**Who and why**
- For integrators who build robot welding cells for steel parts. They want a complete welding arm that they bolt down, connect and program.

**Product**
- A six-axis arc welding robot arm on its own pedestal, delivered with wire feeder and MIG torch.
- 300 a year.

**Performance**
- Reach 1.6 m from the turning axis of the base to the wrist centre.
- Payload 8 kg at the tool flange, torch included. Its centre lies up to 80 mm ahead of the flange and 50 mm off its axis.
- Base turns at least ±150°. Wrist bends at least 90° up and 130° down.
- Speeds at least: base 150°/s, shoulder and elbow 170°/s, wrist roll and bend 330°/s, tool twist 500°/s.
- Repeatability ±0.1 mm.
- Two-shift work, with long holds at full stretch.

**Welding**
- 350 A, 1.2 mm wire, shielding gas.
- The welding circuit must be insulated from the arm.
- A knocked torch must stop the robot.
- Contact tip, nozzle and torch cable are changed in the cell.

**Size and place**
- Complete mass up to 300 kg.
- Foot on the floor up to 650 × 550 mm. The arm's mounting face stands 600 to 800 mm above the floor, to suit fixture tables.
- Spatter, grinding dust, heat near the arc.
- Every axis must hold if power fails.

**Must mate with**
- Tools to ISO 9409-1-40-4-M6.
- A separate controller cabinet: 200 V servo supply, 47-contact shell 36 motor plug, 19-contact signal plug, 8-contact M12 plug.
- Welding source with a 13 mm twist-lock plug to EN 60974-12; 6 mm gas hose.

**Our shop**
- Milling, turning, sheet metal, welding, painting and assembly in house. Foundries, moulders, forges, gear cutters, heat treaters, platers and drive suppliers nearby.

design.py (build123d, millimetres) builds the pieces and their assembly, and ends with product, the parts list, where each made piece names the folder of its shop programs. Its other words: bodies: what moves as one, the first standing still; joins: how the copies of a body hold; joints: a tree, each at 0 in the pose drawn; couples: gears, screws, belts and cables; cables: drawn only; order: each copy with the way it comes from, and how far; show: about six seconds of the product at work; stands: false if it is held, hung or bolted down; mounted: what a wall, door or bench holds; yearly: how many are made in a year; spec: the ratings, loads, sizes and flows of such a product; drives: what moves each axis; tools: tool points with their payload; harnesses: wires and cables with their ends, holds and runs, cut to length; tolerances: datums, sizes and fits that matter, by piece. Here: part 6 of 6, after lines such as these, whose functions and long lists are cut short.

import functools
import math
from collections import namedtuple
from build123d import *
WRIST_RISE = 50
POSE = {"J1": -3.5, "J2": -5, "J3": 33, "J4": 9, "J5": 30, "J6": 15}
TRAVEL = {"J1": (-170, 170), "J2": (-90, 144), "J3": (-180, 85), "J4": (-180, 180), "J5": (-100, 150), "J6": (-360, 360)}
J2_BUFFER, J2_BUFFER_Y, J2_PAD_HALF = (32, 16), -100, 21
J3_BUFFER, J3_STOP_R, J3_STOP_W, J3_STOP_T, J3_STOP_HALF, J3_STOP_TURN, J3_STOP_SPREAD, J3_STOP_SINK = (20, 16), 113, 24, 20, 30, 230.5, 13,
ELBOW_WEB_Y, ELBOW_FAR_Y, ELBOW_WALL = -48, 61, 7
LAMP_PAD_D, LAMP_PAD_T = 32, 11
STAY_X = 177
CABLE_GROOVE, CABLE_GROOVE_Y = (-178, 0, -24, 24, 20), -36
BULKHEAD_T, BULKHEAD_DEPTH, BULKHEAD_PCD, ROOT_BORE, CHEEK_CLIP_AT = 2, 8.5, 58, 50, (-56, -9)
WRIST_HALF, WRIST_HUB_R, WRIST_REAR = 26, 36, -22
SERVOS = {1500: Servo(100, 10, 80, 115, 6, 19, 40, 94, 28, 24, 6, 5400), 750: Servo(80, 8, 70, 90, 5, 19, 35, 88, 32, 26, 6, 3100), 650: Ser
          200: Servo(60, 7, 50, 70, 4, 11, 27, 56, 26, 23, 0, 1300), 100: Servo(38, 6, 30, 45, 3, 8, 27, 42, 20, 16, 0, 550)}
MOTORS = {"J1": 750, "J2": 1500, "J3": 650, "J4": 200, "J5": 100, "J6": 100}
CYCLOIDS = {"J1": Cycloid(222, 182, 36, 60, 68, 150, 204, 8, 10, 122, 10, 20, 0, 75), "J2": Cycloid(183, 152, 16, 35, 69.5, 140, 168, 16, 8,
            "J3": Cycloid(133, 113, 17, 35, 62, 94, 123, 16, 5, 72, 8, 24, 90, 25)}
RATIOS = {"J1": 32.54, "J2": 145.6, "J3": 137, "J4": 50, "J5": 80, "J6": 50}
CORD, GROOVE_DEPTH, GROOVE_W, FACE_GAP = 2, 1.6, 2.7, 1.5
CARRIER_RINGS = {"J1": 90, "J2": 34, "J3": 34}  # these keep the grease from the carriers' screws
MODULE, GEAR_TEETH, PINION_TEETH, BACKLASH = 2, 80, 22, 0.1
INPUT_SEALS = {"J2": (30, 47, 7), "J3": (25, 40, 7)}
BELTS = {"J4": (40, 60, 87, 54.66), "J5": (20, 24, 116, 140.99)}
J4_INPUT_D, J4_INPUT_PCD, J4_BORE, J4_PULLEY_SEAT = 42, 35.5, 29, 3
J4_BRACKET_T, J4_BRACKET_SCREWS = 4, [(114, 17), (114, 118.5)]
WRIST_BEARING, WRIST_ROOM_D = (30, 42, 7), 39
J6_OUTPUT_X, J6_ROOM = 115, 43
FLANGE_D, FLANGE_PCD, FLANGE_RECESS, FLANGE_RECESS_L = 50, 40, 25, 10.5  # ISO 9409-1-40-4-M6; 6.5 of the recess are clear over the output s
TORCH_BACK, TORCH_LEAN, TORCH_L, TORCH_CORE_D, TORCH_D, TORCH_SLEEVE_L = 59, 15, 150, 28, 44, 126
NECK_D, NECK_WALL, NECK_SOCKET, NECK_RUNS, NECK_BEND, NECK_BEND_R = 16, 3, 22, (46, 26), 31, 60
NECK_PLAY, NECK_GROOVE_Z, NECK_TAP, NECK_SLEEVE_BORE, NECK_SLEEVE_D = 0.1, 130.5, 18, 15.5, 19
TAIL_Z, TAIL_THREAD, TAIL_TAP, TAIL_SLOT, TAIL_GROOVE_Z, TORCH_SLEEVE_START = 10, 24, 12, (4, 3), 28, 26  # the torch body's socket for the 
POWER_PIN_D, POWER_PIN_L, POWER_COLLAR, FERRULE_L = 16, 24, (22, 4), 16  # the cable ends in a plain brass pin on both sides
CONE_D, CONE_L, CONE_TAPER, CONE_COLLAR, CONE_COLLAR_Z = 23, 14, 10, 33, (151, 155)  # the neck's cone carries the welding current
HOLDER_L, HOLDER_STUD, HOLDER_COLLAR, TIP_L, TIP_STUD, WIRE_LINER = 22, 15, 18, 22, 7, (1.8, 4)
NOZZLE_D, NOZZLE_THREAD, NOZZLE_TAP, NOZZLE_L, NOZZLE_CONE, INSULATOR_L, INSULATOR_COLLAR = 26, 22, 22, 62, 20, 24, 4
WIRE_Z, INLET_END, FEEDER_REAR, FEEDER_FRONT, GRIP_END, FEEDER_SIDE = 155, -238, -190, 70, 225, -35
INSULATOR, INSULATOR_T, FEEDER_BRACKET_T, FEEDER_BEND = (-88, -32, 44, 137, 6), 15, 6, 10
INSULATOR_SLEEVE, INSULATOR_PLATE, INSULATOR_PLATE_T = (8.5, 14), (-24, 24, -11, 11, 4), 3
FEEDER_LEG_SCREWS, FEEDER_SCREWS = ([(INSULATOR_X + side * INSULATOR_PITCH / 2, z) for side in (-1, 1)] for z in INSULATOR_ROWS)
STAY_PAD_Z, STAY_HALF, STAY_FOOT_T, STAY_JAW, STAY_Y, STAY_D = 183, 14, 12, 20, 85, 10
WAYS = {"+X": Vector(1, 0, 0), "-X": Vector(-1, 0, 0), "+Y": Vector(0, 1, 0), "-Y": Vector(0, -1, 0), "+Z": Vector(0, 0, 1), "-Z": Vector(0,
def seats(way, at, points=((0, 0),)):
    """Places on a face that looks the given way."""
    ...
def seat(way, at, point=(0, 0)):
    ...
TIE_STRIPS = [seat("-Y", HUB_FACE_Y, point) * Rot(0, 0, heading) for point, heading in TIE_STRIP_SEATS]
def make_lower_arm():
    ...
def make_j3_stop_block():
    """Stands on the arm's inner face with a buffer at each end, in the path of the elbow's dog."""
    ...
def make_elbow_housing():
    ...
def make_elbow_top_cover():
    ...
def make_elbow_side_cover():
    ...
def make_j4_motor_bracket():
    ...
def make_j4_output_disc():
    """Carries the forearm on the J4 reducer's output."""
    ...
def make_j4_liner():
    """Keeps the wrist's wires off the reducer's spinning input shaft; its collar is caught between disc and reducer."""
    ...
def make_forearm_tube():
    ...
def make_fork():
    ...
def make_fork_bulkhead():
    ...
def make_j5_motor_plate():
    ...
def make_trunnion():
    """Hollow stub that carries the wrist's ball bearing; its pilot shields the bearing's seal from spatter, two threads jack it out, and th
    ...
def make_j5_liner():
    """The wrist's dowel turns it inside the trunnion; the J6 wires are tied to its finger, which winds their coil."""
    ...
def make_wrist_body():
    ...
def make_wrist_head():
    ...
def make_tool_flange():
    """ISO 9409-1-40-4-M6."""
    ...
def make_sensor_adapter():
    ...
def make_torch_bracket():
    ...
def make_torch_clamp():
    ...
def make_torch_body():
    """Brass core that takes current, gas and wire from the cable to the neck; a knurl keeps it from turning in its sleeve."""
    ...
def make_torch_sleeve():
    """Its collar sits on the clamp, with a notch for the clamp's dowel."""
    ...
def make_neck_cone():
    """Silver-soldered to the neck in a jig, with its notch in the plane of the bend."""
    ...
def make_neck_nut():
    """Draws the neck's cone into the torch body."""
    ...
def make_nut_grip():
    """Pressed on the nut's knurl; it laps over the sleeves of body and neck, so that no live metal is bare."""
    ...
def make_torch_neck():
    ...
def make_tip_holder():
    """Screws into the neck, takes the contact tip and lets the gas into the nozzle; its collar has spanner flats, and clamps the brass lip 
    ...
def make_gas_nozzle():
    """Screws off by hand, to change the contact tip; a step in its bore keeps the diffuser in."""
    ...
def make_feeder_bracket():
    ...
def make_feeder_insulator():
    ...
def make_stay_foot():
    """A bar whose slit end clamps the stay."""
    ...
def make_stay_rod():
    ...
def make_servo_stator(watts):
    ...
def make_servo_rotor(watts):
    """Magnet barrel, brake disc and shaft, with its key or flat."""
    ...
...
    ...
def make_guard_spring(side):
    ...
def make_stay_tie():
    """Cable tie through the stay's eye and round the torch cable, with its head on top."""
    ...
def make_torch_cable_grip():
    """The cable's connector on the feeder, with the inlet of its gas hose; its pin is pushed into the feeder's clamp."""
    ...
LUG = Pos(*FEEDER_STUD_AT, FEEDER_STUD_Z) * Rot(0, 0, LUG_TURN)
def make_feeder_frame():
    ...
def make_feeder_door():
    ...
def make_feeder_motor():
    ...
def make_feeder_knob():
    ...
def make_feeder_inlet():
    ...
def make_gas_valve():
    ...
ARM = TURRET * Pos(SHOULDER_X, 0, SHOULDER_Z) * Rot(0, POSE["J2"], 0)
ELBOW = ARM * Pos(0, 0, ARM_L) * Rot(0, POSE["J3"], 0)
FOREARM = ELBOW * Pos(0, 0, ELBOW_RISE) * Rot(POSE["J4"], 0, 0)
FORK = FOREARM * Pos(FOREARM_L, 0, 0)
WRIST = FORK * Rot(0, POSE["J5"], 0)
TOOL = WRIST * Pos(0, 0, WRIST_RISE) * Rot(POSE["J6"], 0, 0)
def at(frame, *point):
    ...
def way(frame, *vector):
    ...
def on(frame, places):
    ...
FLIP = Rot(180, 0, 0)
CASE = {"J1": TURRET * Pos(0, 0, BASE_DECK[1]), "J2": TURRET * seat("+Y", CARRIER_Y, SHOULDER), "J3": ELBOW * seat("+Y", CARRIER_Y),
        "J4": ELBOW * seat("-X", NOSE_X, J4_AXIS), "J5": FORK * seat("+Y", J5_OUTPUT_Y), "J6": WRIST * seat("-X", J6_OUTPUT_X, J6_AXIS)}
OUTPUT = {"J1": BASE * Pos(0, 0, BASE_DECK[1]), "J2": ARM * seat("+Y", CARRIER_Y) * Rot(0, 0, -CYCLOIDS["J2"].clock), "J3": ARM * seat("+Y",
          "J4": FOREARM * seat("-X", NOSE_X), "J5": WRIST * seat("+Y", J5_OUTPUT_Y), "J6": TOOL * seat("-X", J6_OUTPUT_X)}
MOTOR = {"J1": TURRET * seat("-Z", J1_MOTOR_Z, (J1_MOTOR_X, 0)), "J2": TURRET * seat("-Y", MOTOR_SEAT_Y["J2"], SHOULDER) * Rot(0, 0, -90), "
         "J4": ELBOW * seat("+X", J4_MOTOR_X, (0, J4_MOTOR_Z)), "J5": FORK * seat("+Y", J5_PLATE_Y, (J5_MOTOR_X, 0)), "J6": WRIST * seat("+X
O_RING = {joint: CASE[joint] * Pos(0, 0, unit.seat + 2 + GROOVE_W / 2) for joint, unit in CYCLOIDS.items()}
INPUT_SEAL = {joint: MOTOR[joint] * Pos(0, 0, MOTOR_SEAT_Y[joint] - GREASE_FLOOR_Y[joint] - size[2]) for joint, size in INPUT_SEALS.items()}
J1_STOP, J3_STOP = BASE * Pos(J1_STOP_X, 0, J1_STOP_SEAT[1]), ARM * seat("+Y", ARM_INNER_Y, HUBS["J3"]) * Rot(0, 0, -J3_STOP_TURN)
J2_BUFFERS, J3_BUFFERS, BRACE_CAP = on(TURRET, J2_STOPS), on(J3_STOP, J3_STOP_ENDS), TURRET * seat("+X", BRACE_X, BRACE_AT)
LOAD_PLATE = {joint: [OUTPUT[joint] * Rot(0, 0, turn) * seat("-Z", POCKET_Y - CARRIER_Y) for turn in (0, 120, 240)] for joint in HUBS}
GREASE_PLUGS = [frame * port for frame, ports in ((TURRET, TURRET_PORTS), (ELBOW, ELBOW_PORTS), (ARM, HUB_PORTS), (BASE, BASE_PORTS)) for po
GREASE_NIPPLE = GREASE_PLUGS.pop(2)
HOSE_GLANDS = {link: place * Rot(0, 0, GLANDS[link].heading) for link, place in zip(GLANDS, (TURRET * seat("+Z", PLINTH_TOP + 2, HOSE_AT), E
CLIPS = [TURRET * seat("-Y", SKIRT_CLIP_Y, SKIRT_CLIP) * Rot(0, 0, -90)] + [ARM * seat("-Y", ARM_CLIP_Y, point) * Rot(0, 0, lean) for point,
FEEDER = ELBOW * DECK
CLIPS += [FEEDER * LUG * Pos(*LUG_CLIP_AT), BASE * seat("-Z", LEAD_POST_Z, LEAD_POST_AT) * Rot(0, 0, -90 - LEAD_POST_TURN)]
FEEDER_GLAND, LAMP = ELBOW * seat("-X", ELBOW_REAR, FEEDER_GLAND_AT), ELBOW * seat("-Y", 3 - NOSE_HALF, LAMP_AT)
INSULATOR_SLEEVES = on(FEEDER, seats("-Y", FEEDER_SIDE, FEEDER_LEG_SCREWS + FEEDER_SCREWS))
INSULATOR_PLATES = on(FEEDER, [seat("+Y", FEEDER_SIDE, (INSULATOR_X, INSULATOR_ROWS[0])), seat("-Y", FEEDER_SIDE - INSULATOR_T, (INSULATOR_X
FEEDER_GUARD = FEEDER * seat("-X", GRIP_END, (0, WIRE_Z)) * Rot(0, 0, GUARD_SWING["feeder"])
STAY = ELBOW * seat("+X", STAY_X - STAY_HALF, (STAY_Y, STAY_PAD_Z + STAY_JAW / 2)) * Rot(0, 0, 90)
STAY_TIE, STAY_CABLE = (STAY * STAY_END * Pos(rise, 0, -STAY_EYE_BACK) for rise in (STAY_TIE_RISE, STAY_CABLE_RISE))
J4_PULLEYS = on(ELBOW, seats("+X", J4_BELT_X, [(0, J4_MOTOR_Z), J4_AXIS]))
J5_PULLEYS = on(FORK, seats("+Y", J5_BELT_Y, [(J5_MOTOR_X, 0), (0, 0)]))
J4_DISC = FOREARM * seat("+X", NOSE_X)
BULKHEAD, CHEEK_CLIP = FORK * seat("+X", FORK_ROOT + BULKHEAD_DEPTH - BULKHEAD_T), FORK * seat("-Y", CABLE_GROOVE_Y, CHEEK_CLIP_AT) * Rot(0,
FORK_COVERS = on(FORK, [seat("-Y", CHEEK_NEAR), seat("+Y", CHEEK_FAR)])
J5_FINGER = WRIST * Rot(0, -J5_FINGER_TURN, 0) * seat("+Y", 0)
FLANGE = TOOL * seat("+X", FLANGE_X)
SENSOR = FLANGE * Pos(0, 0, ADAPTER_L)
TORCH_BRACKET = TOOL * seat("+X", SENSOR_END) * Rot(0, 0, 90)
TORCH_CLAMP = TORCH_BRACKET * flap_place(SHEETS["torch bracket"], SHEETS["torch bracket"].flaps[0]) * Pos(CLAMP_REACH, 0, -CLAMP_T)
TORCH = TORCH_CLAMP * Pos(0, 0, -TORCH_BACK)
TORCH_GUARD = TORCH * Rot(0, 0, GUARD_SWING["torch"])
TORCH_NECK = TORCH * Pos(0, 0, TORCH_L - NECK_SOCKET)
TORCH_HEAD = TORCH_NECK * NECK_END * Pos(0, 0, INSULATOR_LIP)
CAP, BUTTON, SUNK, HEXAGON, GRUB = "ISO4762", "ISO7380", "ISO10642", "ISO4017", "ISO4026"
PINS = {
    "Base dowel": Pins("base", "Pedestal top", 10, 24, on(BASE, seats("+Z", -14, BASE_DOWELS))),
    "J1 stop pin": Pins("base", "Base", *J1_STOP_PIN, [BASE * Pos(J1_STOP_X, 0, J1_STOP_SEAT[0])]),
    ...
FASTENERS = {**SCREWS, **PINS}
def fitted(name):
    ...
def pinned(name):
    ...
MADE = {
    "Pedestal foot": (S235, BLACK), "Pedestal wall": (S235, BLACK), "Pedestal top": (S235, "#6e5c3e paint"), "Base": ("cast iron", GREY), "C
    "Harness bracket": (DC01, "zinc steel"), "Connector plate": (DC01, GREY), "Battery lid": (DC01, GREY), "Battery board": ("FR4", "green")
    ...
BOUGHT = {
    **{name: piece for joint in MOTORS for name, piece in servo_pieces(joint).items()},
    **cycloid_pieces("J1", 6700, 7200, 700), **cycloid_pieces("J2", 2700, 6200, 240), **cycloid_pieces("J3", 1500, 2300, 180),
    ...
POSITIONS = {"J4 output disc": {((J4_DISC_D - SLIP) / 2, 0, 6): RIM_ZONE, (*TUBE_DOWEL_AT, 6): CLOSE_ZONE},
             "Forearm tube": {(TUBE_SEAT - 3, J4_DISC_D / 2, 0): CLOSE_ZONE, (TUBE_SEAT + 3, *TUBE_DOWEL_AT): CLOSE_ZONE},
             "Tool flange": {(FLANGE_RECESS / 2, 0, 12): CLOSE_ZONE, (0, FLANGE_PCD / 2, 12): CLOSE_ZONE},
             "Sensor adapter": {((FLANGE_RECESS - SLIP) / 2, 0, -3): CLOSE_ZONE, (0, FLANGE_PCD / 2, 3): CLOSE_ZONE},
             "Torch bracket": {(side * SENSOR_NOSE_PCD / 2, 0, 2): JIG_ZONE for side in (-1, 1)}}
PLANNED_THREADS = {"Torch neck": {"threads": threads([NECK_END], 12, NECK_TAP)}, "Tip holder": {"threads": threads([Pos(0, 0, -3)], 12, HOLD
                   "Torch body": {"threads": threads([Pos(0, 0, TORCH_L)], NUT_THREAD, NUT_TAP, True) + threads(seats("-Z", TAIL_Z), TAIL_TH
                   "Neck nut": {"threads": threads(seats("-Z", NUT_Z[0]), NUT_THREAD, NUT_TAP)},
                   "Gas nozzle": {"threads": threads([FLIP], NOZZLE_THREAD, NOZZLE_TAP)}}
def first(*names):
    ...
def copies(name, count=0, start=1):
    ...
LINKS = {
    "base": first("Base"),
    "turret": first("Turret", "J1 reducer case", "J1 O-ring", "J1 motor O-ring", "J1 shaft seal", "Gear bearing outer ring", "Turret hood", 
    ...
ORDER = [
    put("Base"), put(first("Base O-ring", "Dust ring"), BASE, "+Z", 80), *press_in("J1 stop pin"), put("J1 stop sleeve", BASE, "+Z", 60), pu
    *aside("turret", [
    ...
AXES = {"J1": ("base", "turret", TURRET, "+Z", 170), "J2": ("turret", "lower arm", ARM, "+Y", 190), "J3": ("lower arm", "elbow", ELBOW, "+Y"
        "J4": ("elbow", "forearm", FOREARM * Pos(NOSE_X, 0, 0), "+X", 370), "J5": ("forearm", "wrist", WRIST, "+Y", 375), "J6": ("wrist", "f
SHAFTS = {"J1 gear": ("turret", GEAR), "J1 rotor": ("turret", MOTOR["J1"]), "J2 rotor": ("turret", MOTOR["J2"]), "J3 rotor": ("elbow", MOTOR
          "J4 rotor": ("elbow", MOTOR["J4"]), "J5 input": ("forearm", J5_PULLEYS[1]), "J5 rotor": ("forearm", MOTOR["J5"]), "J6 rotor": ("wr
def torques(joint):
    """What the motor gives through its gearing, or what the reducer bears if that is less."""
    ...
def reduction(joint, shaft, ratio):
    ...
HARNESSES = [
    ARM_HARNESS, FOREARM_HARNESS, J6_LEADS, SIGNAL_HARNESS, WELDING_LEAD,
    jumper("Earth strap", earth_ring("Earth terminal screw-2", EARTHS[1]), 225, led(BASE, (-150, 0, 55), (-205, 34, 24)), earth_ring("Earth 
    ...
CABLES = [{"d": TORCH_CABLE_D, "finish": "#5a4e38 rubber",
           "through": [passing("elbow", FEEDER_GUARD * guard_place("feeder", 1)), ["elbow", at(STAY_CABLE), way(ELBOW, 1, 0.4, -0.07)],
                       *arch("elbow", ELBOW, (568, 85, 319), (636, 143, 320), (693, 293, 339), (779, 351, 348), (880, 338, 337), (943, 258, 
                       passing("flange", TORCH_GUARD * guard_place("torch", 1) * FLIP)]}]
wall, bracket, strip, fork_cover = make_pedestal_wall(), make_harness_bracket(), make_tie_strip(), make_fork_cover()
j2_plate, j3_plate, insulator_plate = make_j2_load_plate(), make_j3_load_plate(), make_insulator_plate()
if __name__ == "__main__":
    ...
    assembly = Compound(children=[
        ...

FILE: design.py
        *[place * make_buffer(*J2_BUFFER) for place in J2_BUFFERS],  # J2 buffer
        BRACE_CAP * make_buffer(26, 8),  # Brace cap-1
        *[place * make_screw(GRUB, 10, 8) for place in GREASE_PLUGS],  # Grease plug
        GREASE_NIPPLE * make_grease_nipple(),  # Grease nipple-1
        HOSE_GLANDS["turret"] * make_conduit_gland("turret"),  # Conduit gland-1
        HOSE_GLANDS["elbow"] * make_conduit_gland("elbow"),  # Elbow gland-1
        *[place * make_p_clip(*LEAD_CLIP) for place in CLIPS],  # Lead clip
        CASE["J2"] * make_cycloid_case("J2"),  # J2 reducer case-1
        OUTPUT["J2"] * make_cycloid_carrier("J2"),  # J2 reducer carrier-1
        MOTOR["J2"] * make_input_gear("J2"),  # J2 reducer input-1
        O_RING["J2"] * make_o_ring(CYCLOIDS["J2"].body - 2 * CORD),  # J2 O-ring-1
        *[OUTPUT[joint] * Pos(0, 0, -FACE_GAP / 2) * make_o_ring(CARRIER_RINGS[joint]) for joint in ("J2", "J3")],  # Hub O-ring
        INPUT_SEAL["J2"] * make_shaft_seal(INPUT_SEALS["J2"]),  # J2 shaft seal-1
        MOTOR["J2"] * make_servo_stator(MOTORS["J2"]),  # J2 stator-1
        MOTOR["J2"] * make_servo_rotor(MOTORS["J2"]),  # J2 rotor-1
        MOTOR["J2"] * make_servo_brake(MOTORS["J2"]),  # J2 brake-1
        MOTOR["J2"] * make_servo_encoder(MOTORS["J2"]),  # J2 encoder-1
        ARM * make_lower_arm(),  # Lower arm-1
        *[place * j2_plate for place in LOAD_PLATE["J2"]],  # J2 load plate
        *[place * j3_plate for place in LOAD_PLATE["J3"]],  # J3 load plate
        J3_STOP * make_j3_stop_block(),  # J3 stop block-1
        *[place * make_buffer(*J3_BUFFER) for place in J3_BUFFERS],  # J3 buffer
        *[place * strip for place in on(ARM, TIE_STRIPS)],  # Tie strip
        CASE["J3"] * make_cycloid_case("J3"),  # J3 reducer case-1
        OUTPUT["J3"] * make_cycloid_carrier("J3"),  # J3 reducer carrier-1
        MOTOR["J3"] * make_input_gear("J3"),  # J3 reducer input-1
        O_RING["J3"] * make_o_ring(CYCLOIDS["J3"].body - 2 * CORD),  # J3 O-ring-1
        INPUT_SEAL["J3"] * make_shaft_seal(INPUT_SEALS["J3"]),  # J3 shaft seal-1
        MOTOR["J3"] * make_servo_stator(MOTORS["J3"]),  # J3 stator-1
        MOTOR["J3"] * make_servo_rotor(MOTORS["J3"]),  # J3 rotor-1
        MOTOR["J3"] * make_servo_brake(MOTORS["J3"]),  # J3 brake-1
        MOTOR["J3"] * make_servo_encoder(MOTORS["J3"]),  # J3 encoder-1
        ELBOW * make_elbow_housing(),  # Elbow housing-1
        FEEDER * make_elbow_top_cover(),  # Elbow top cover-1
        ELBOW * seat("+Y", ELBOW_FAR_Y) * make_elbow_side_cover(),  # Elbow side cover-1
        LAMP * make_lamp_bezel(),  # Lamp bezel-1
        LAMP * make_lamp_lens(),  # Lamp lens-1
        LAMP * seat("-Z", -LAMP_PAD_T) * make_nut(22, 27, 5),  # Lamp nut-1
        FEEDER_GLAND * make_gland(20, 26, 18, 9),  # Feeder gland-1
        CASE["J4"] * make_wave_housing("J4"),  # J4 reducer case-1
        OUTPUT["J4"] * make_wave_output("J4"),  # J4 reducer output-1
        CASE["J4"] * make_wave_generator("J4"),  # J4 reducer input-1
        MOTOR["J4"] * make_servo_stator(MOTORS["J4"]),  # J4 stator-1
        MOTOR["J4"] * make_servo_rotor(MOTORS["J4"]),  # J4 rotor-1
        MOTOR["J4"] * make_servo_brake(MOTORS["J4"]),  # J4 brake-1
        MOTOR["J4"] * make_servo_encoder(MOTORS["J4"]),  # J4 encoder-1
        MOTOR["J4"] * seat("-Z", J4_BRACKET_T) * make_j4_motor_bracket(),  # J4 motor bracket-1
        J4_PULLEYS[0] * make_pulley(BELTS["J4"][0], SERVOS[200].shaft, True),  # J4 motor pulley-1
        J4_PULLEYS[1] * make_pulley(BELTS["J4"][1], J4_BORE),  # J4 input pulley-1
        J4_PULLEYS[0] * Rot(0, 0, 90) * make_belt("J4"),  # J4 belt-1
        J4_DISC * make_j4_output_disc(),  # J4 output disc-1
        J4_DISC * make_j4_liner(),  # J4 liner-1
        FOREARM * make_forearm_tube(),  # Forearm tube-1
        FORK * make_fork(),  # Fork-1
        *[place * fork_cover for place in FORK_COVERS],  # Fork cover
        BULKHEAD * make_fork_bulkhead(),  # Fork bulkhead-1
        BULKHEAD * Pos(0, 0, BULKHEAD_T) * make_gland(16, 20, 14, 7),  # Bulkhead gland-1
        BULKHEAD * FLIP * make_nut(16, 19, 5),  # Bulkhead nut-1
        CHEEK_CLIP * make_p_clip(*WIRE_CLIP),  # Cheek clip-1
        CASE["J5"] * make_wave_housing("J5"),  # J5 reducer case-1
        OUTPUT["J5"] * make_wave_output("J5"),  # J5 reducer output-1
        CASE["J5"] * make_wave_generator("J5"),  # J5 reducer input-1
        MOTOR["J5"] * make_servo_stator(MOTORS["J5"]),  # J5 stator-1
        MOTOR["J5"] * make_servo_rotor(MOTORS["J5"]),  # J5 rotor-1
        MOTOR["J5"] * make_servo_brake(MOTORS["J5"]),  # J5 brake-1
        MOTOR["J5"] * make_servo_encoder(MOTORS["J5"]),  # J5 encoder-1
        MOTOR["J5"] * make_j5_motor_plate(),  # J5 motor plate-1
        J5_PULLEYS[0] * make_pulley(BELTS["J5"][0], SERVOS[100].shaft, True),  # J5 motor pulley-1
        J5_PULLEYS[1] * make_pulley(BELTS["J5"][1], WAVE_INPUT_D["J5"]),  # J5 input pulley-1
        J5_PULLEYS[0] * make_belt("J5"),  # J5 belt-1
        FORK * seat("+Y", CABLE_GROOVE_Y) * make_trunnion(),  # Trunnion-1
        FORK * seat("+Y", -WRIST_HALF) * make_bearing_ring(WRIST_BEARING, False),  # Wrist bearing inner ring-1
        WRIST * seat("+Y", -WRIST_HALF) * make_bearing_ring(WRIST_BEARING, True),  # Wrist bearing outer ring-1
        WRIST * make_wrist_body(),  # Wrist body-1
        J5_FINGER * make_j5_liner(),  # J5 liner-1
        WRIST * Pos(0, 0, WRIST_RISE) * make_wrist_head(),  # Wrist head-1
        CASE["J6"] * make_wave_housing("J6"),  # J6 reducer case-1
        OUTPUT["J6"] * make_wave_output("J6"),  # J6 reducer output-1
        CASE["J6"] * make_wave_generator("J6"),  # J6 reducer input-1
        MOTOR["J6"] * make_servo_stator(MOTORS["J6"]),  # J6 stator-1
        MOTOR["J6"] * make_servo_rotor(MOTORS["J6"]),  # J6 rotor-1
        MOTOR["J6"] * make_servo_brake(MOTORS["J6"]),  # J6 brake-1
        MOTOR["J6"] * make_servo_encoder(MOTORS["J6"]),  # J6 encoder-1
        TOOL * seat("+X", J6_OUTPUT_X) * make_tool_flange(),  # Tool flange-1
        FLANGE * make_sensor_adapter(),  # Sensor adapter-1
        SENSOR * make_shock_sensor(),  # Shock sensor-1
        TORCH_BRACKET * make_torch_bracket(),  # Torch bracket-1
        TORCH_CLAMP * make_torch_clamp(),  # Torch clamp-1
        TORCH * make_torch_body(),  # Torch body-1
        TORCH * make_torch_sleeve(),  # Torch sleeve-1
        TORCH_NECK * make_torch_neck(),  # Torch neck-1
        TORCH * Pos(0, 0, NECK_GROOVE_Z + GROOVE_W / 2) * make_o_ring(NECK_D),  # Neck O-ring-1
        TORCH * make_neck_cone(),  # Neck cone-1
        TORCH * make_neck_nut(),  # Neck nut-1
        TORCH * make_nut_grip(),  # Nut grip-1
        TORCH * Pos(0, 0, CONE_COLLAR_Z[1]) * make_neck_sleeve(),  # Neck sleeve-1
        TORCH * make_wire_liner(),  # Wire liner-1
        TORCH_HEAD * make_tip_holder(),  # Tip holder-1
        TORCH_HEAD * make_gas_diffuser(),  # Gas diffuser-1
        TORCH_HEAD * Pos(0, 0, HOLDER_L) * make_contact_tip(),  # Contact tip-1
        TORCH_HEAD * Pos(0, 0, -INSULATOR_L) * make_nozzle_insulator(),  # Nozzle insulator-1
        TORCH_HEAD * Pos(0, 0, INSULATOR_COLLAR - INSULATOR_L) * make_gas_nozzle(),  # Gas nozzle-1
        TORCH_GUARD * make_cable_end("torch"),  # Torch cable end-1
        TORCH * make_union_nut(),  # Union nut-1
        TORCH * Pos(0, 0, TAIL_GROOVE_Z + GROOVE_W / 2) * make_o_ring(POWER_PIN_D),  # Cable O-ring-1
        TORCH_GUARD * make_guard_spring("torch"),  # Torch cable guard-1
        FEEDER * make_feeder_bracket(),  # Feeder bracket-1
        FEEDER * seat("-Y", FEEDER_SIDE) * make_feeder_insulator(),  # Feeder insulator-1

        *[place * make_washer(INSULATOR_SLEEVE[0], INSULATOR_SLEEVE[1] + 0.08, INSULATOR_T) for place in INSULATOR_SLEEVES],  # Insulator sleeve
        *[place * insulator_plate for place in INSULATOR_PLATES],  # Insulator plate
        *[place * make_nut(8, 13, 6.8) for place in on(FEEDER, seats("+Y", FEEDER_SIDE + INSULATOR_PLATE_T, FEEDER_LEG_SCREWS))],  # Insulator nut
        FEEDER * make_feeder_frame(),  # Feeder frame-1
        FEEDER * LUG * make_washer(8.4, 18, 2),  # Lug washer-1
        FEEDER * make_feeder_door(),  # Feeder door-1
        FEEDER * make_feeder_motor(),  # Feeder motor-1
        FEEDER * make_feeder_knob(),  # Feeder knob-1
        FEEDER * make_feeder_inlet(),  # Feeder inlet-1
        FEEDER * make_gas_valve(),  # Gas valve-1
        FEEDER * make_torch_cable_grip(),  # Feeder cable grip-1
        FEEDER_GUARD * make_cable_end("feeder"),  # Feeder cable end-1
        FEEDER_GUARD * make_guard_spring("feeder"),  # Feeder cable guard-1
        ELBOW * Pos(STAY_X, 0, STAY_PAD_Z) * make_stay_foot(),  # Stay foot-1
        STAY * make_stay_rod(),  # Stay rod-1
        STAY_TIE * make_stay_tie(),  # Stay tie-1
        *fitted("Base bolt"),  # Base bolt
        *fitted("Connector plate screw"),  # Connector plate screw
        *fitted("Battery lid screw"),  # Battery lid screw
        *fitted("Motor socket screw"),  # Motor socket screw
        *fitted("Welding socket screw"),  # Welding socket screw
        *fitted("Welding socket bolt"),  # Welding socket bolt
        *fitted("Base clip screw"),  # Base clip screw
        *fitted("Floor screw"),  # Floor screw
        *fitted("Earth screw"),  # Earth screw
        *fitted("Earth terminal screw"),  # Earth terminal screw
        *fitted("Bonding bolt"),  # Bonding bolt
        *fitted("Standoff screw"),  # Standoff screw
        *fitted("Board screw"),  # Board screw
        *fitted("Base bracket screw"),  # Base bracket screw
        *fitted("Sleeve screw"),  # Sleeve screw
        *fitted("J1 carrier screw"),  # J1 carrier screw
        *fitted("J1 case screw"),  # J1 case screw
        *fitted("Centre gear screw"),  # Centre gear screw
        *fitted("Pinion screw"),  # Pinion screw
        *fitted("J1 motor screw"),  # J1 motor screw
        *fitted("Turret bracket screw"),  # Turret bracket screw
        *fitted("Lead block screw"),  # Lead block screw
        *fitted("Hood screw"),  # Hood screw
        *fitted("Name plate screw"),  # Name plate screw
        *fitted("Turret clip screw"),  # Turret clip screw
        *fitted("J2 case screw"),  # J2 case screw
        *fitted("J2 input gear screw"),  # J2 input gear screw
        *fitted("J2 motor screw"),  # J2 motor screw
        *fitted("Drum lid screw"),  # Drum lid screw
        *fitted("J2 carrier screw"),  # J2 carrier screw
        *fitted("J3 carrier screw"),  # J3 carrier screw
        *fitted("J3 stop screw"),  # J3 stop screw
        *fitted("Tie strip screw"),  # Tie strip screw
        *fitted("Arm clip screw"),  # Arm clip screw
        *fitted("J3 case screw"),  # J3 case screw
        *fitted("J3 input gear screw"),  # J3 input gear screw
        *fitted("J3 motor screw"),  # J3 motor screw
        *fitted("J4 case screw"),  # J4 case screw
        *fitted("J4 pulley screw"),  # J4 pulley screw
        *fitted("J4 set screw"),  # J4 set screw
        *fitted("J4 motor screw"),  # J4 motor screw
        *fitted("J4 bracket screw"),  # J4 bracket screw
        *fitted("Top cover screw"),  # Top cover screw
        *fitted("Side cover screw"),  # Side cover screw
        *fitted("Feeder foot screw"),  # Feeder foot screw
        *fitted("Insulator screw"),  # Insulator screw
        *fitted("Feeder screw"),  # Feeder screw
        *fitted("Welding lead bolt"),  # Welding lead bolt
        *fitted("Feeder clip screw"),  # Feeder clip screw
        *fitted("Valve screw"),  # Valve screw
        *fitted("Power pin screw"),  # Power pin screw
        *fitted("Stay screw"),  # Stay screw
        *fitted("Stay clamp screw"),  # Stay clamp screw
        *fitted("J4 output screw"),  # J4 output screw
        *fitted("Tube screw"),  # Tube screw
        *fitted("Fork screw"),  # Fork screw
        *fitted("Bulkhead screw"),  # Bulkhead screw
        *fitted("J5 case screw"),  # J5 case screw
        *fitted("J5 motor screw"),  # J5 motor screw
        *fitted("J5 plate screw"),  # J5 plate screw
        *fitted("J5 motor set screw"),  # J5 motor set screw
        *fitted("J5 input set screw"),  # J5 input set screw
        *fitted("Trunnion screw"),  # Trunnion screw
        *fitted("Cheek clip screw"),  # Cheek clip screw
        *fitted("Fork cover screw"),  # Fork cover screw
        *fitted("J5 output screw"),  # J5 output screw
        *fitted("J6 case screw"),  # J6 case screw
        *fitted("J6 motor screw"),  # J6 motor screw
        *fitted("J6 set screw"),  # J6 set screw
        *fitted("Wrist head screw"),  # Wrist head screw
        *fitted("J6 output screw"),  # J6 output screw
        *fitted("Adapter screw"),  # Adapter screw
        *fitted("Sensor screw"),  # Sensor screw
        *fitted("Torch bracket screw"),  # Torch bracket screw
        *fitted("Clamp foot screw"),  # Clamp foot screw
        *fitted("Clamp screw"),  # Clamp screw
        *pinned("Base dowel"),  # Base dowel
        *pinned("J1 stop pin"),  # J1 stop pin
        *pinned("J1 dowel"),  # J1 dowel
        *pinned("J2 dowel"),  # J2 dowel
        *pinned("J3 dowel"),  # J3 dowel
        *pinned("J4 dowel"),  # J4 dowel
        *pinned("Tube dowel"),  # Tube dowel
        *pinned("Fork dowel"),  # Fork dowel
        *pinned("J5 dowel"),  # J5 dowel
        *pinned("J6 dowel"),  # J6 dowel
        *pinned("Flange dowel"),  # Flange dowel
        *pinned("Clamp dowel"),  # Clamp dowel
        *pinned("Neck dowel"),  # Neck dowel
    ])

product = {
    "name": "Six-axis arc welding robot",
    "yearly": 300,
    "pieces": {**{name: {"folder": name.lower().replace(" ", "_"), "material": material, "finish": finish, **PLANNED_THREADS.get(name, {})} for name, (material, finish) in MADE.items()}, **BOUGHT},
    "bodies": {body: members + [copy for name, fastener in FASTENERS.items() if fastener.body == body for copy in copies(name)] for body, members in LINKS.items()},
    "joins": [[wall, plate, "weld"] for wall in copies("Pedestal wall", 2) for plate in first("Pedestal foot", "Pedestal top")]
             + [[*copies("Pedestal wall", 2), "weld"], [*first("Stay rod", "Stay foot"), "clamp"], [*first("Stay tie", "Stay rod"), "tie"], [*first("Torch sleeve", "Torch clamp"), "clamp"]]
             + [[*first("Feeder cable grip", "Feeder frame"), "clamp"], [*first("Slide tape", "Base"), "glue"]] + [[sleeve, *first("Feeder insulator"), "press"] for sleeve in copies("Insulator sleeve", 4)]
             + [[*first("Neck cone", "Torch neck"), "solder"], [*first("Dust ring", "Base"), "glue"], [*first("Hood gasket", "Turret"), "glue"]]
             + [[copy, *first(pin.host), "press"] for name, pin in PINS.items() for copy in copies(name)]
             + [[*first(*pair), "press"] for pair in (
                 ("J1 shaft seal", "Turret"), ("J2 shaft seal", "Turret"), ("J3 shaft seal", "Elbow housing"), ("Gear bearing inner ring", "Centre gear"), ("Wrist bearing inner ring", "Trunnion"),
                 ("J1 stop sleeve", "J1 stop pin"), ("J1 liner", "Cable sleeve"), ("J4 liner", "J4 output disc"), ("J5 liner", "Wrist body"),
                 ("Torch sleeve", "Torch body"), ("Nut grip", "Neck nut"), ("Neck sleeve", "Torch neck"))],
    "joints": [{"name": name, "type": "hinge", "on": parent, "moves": child, "at": at(frame), "axis": way(frame, *WAYS[axis]), "range": [end - POSE[name] for end in TRAVEL[name]]}
               for name, (parent, child, frame, axis, *_) in AXES.items()]
              + [{"name": name, "type": "hinge", "on": link, "moves": name, "at": at(frame), "axis": way(frame)} for name, (link, frame) in SHAFTS.items()],
    "couples": [reduction("J1", "gear", -RATIOS["J1"]), reduction("J2", "rotor", RATIOS["J2"]), reduction("J3", "rotor", -RATIOS["J3"]),
                reduction("J4", "input", -RATIOS["J4"]), reduction("J5", "input", -RATIOS["J5"]), reduction("J6", "rotor", -RATIOS["J6"]),
                {"follows": "J1 rotor", "drive": "J1 gear", "ratio": GEAR_TEETH / PINION_TEETH, "between": first("Pinion", "Centre gear")},
                {"follows": "J4 rotor", "drive": "J4 input", "between": first("J4 motor pulley", "J4 input pulley"), "belt": "J4 belt-1"},
                {"follows": "J5 rotor", "drive": "J5 input", "between": first("J5 motor pulley", "J5 input pulley"), "belt": "J5 belt-1"}],
    "drives": [{"joint": name, "by": first(f"{name} stator", f"{name} rotor"), **torques(name), "speed": speed, "brake": True} for name, (*_, speed) in AXES.items()],
    "tools": [{"on": "Tool flange-1", "at": at(FLANGE), "payload_kg": 8}],
    "order": ORDER,
    "tolerances": {name: {"features": [{"at": list(point), "position": zone} for point, zone in zones.items()]} for name, zones in POSITIONS.items()},
    "harnesses": HARNESSES,
    "cables": CABLES,
    "show": [{"move": {"J1": -14, "J2": 14, "J3": -14, "J4": -22, "J5": 12, "J6": 30}, "seconds": 1},
             {"move": {"J1": 14, "J2": 14, "J3": -14, "J4": 18, "J5": 12, "J6": -40}, "seconds": 2, "steady": True},
             {"move": {"J1": 20, "J2": -25, "J3": -25, "J4": 0, "J5": -90, "J6": 0}, "seconds": 1},
             {"move": {"J1": 70, "J2": -5, "J3": 5, "J4": -10, "J5": 38, "J6": 60}, "seconds": 1.2},
             {"move": dict.fromkeys(AXES, 0), "seconds": 1.2}],
    "stands": False,
    "mounted": ["Pedestal foot-1"],
    "spec": {"grams": 270000, "mates": [["Tool flange-1", f"PCD {FLANGE_PCD}"]], "volts": 200, "watts": sum(MOTORS.values()),
             "flows": [{"of": "shielding gas", "bar": 0.2, "in": at(TORCH, 3.5, 0, TORCH_L / 2), "out": at(TORCH_HEAD, 6, 0, NOZZLE_L - INSULATOR_L)}]},
}
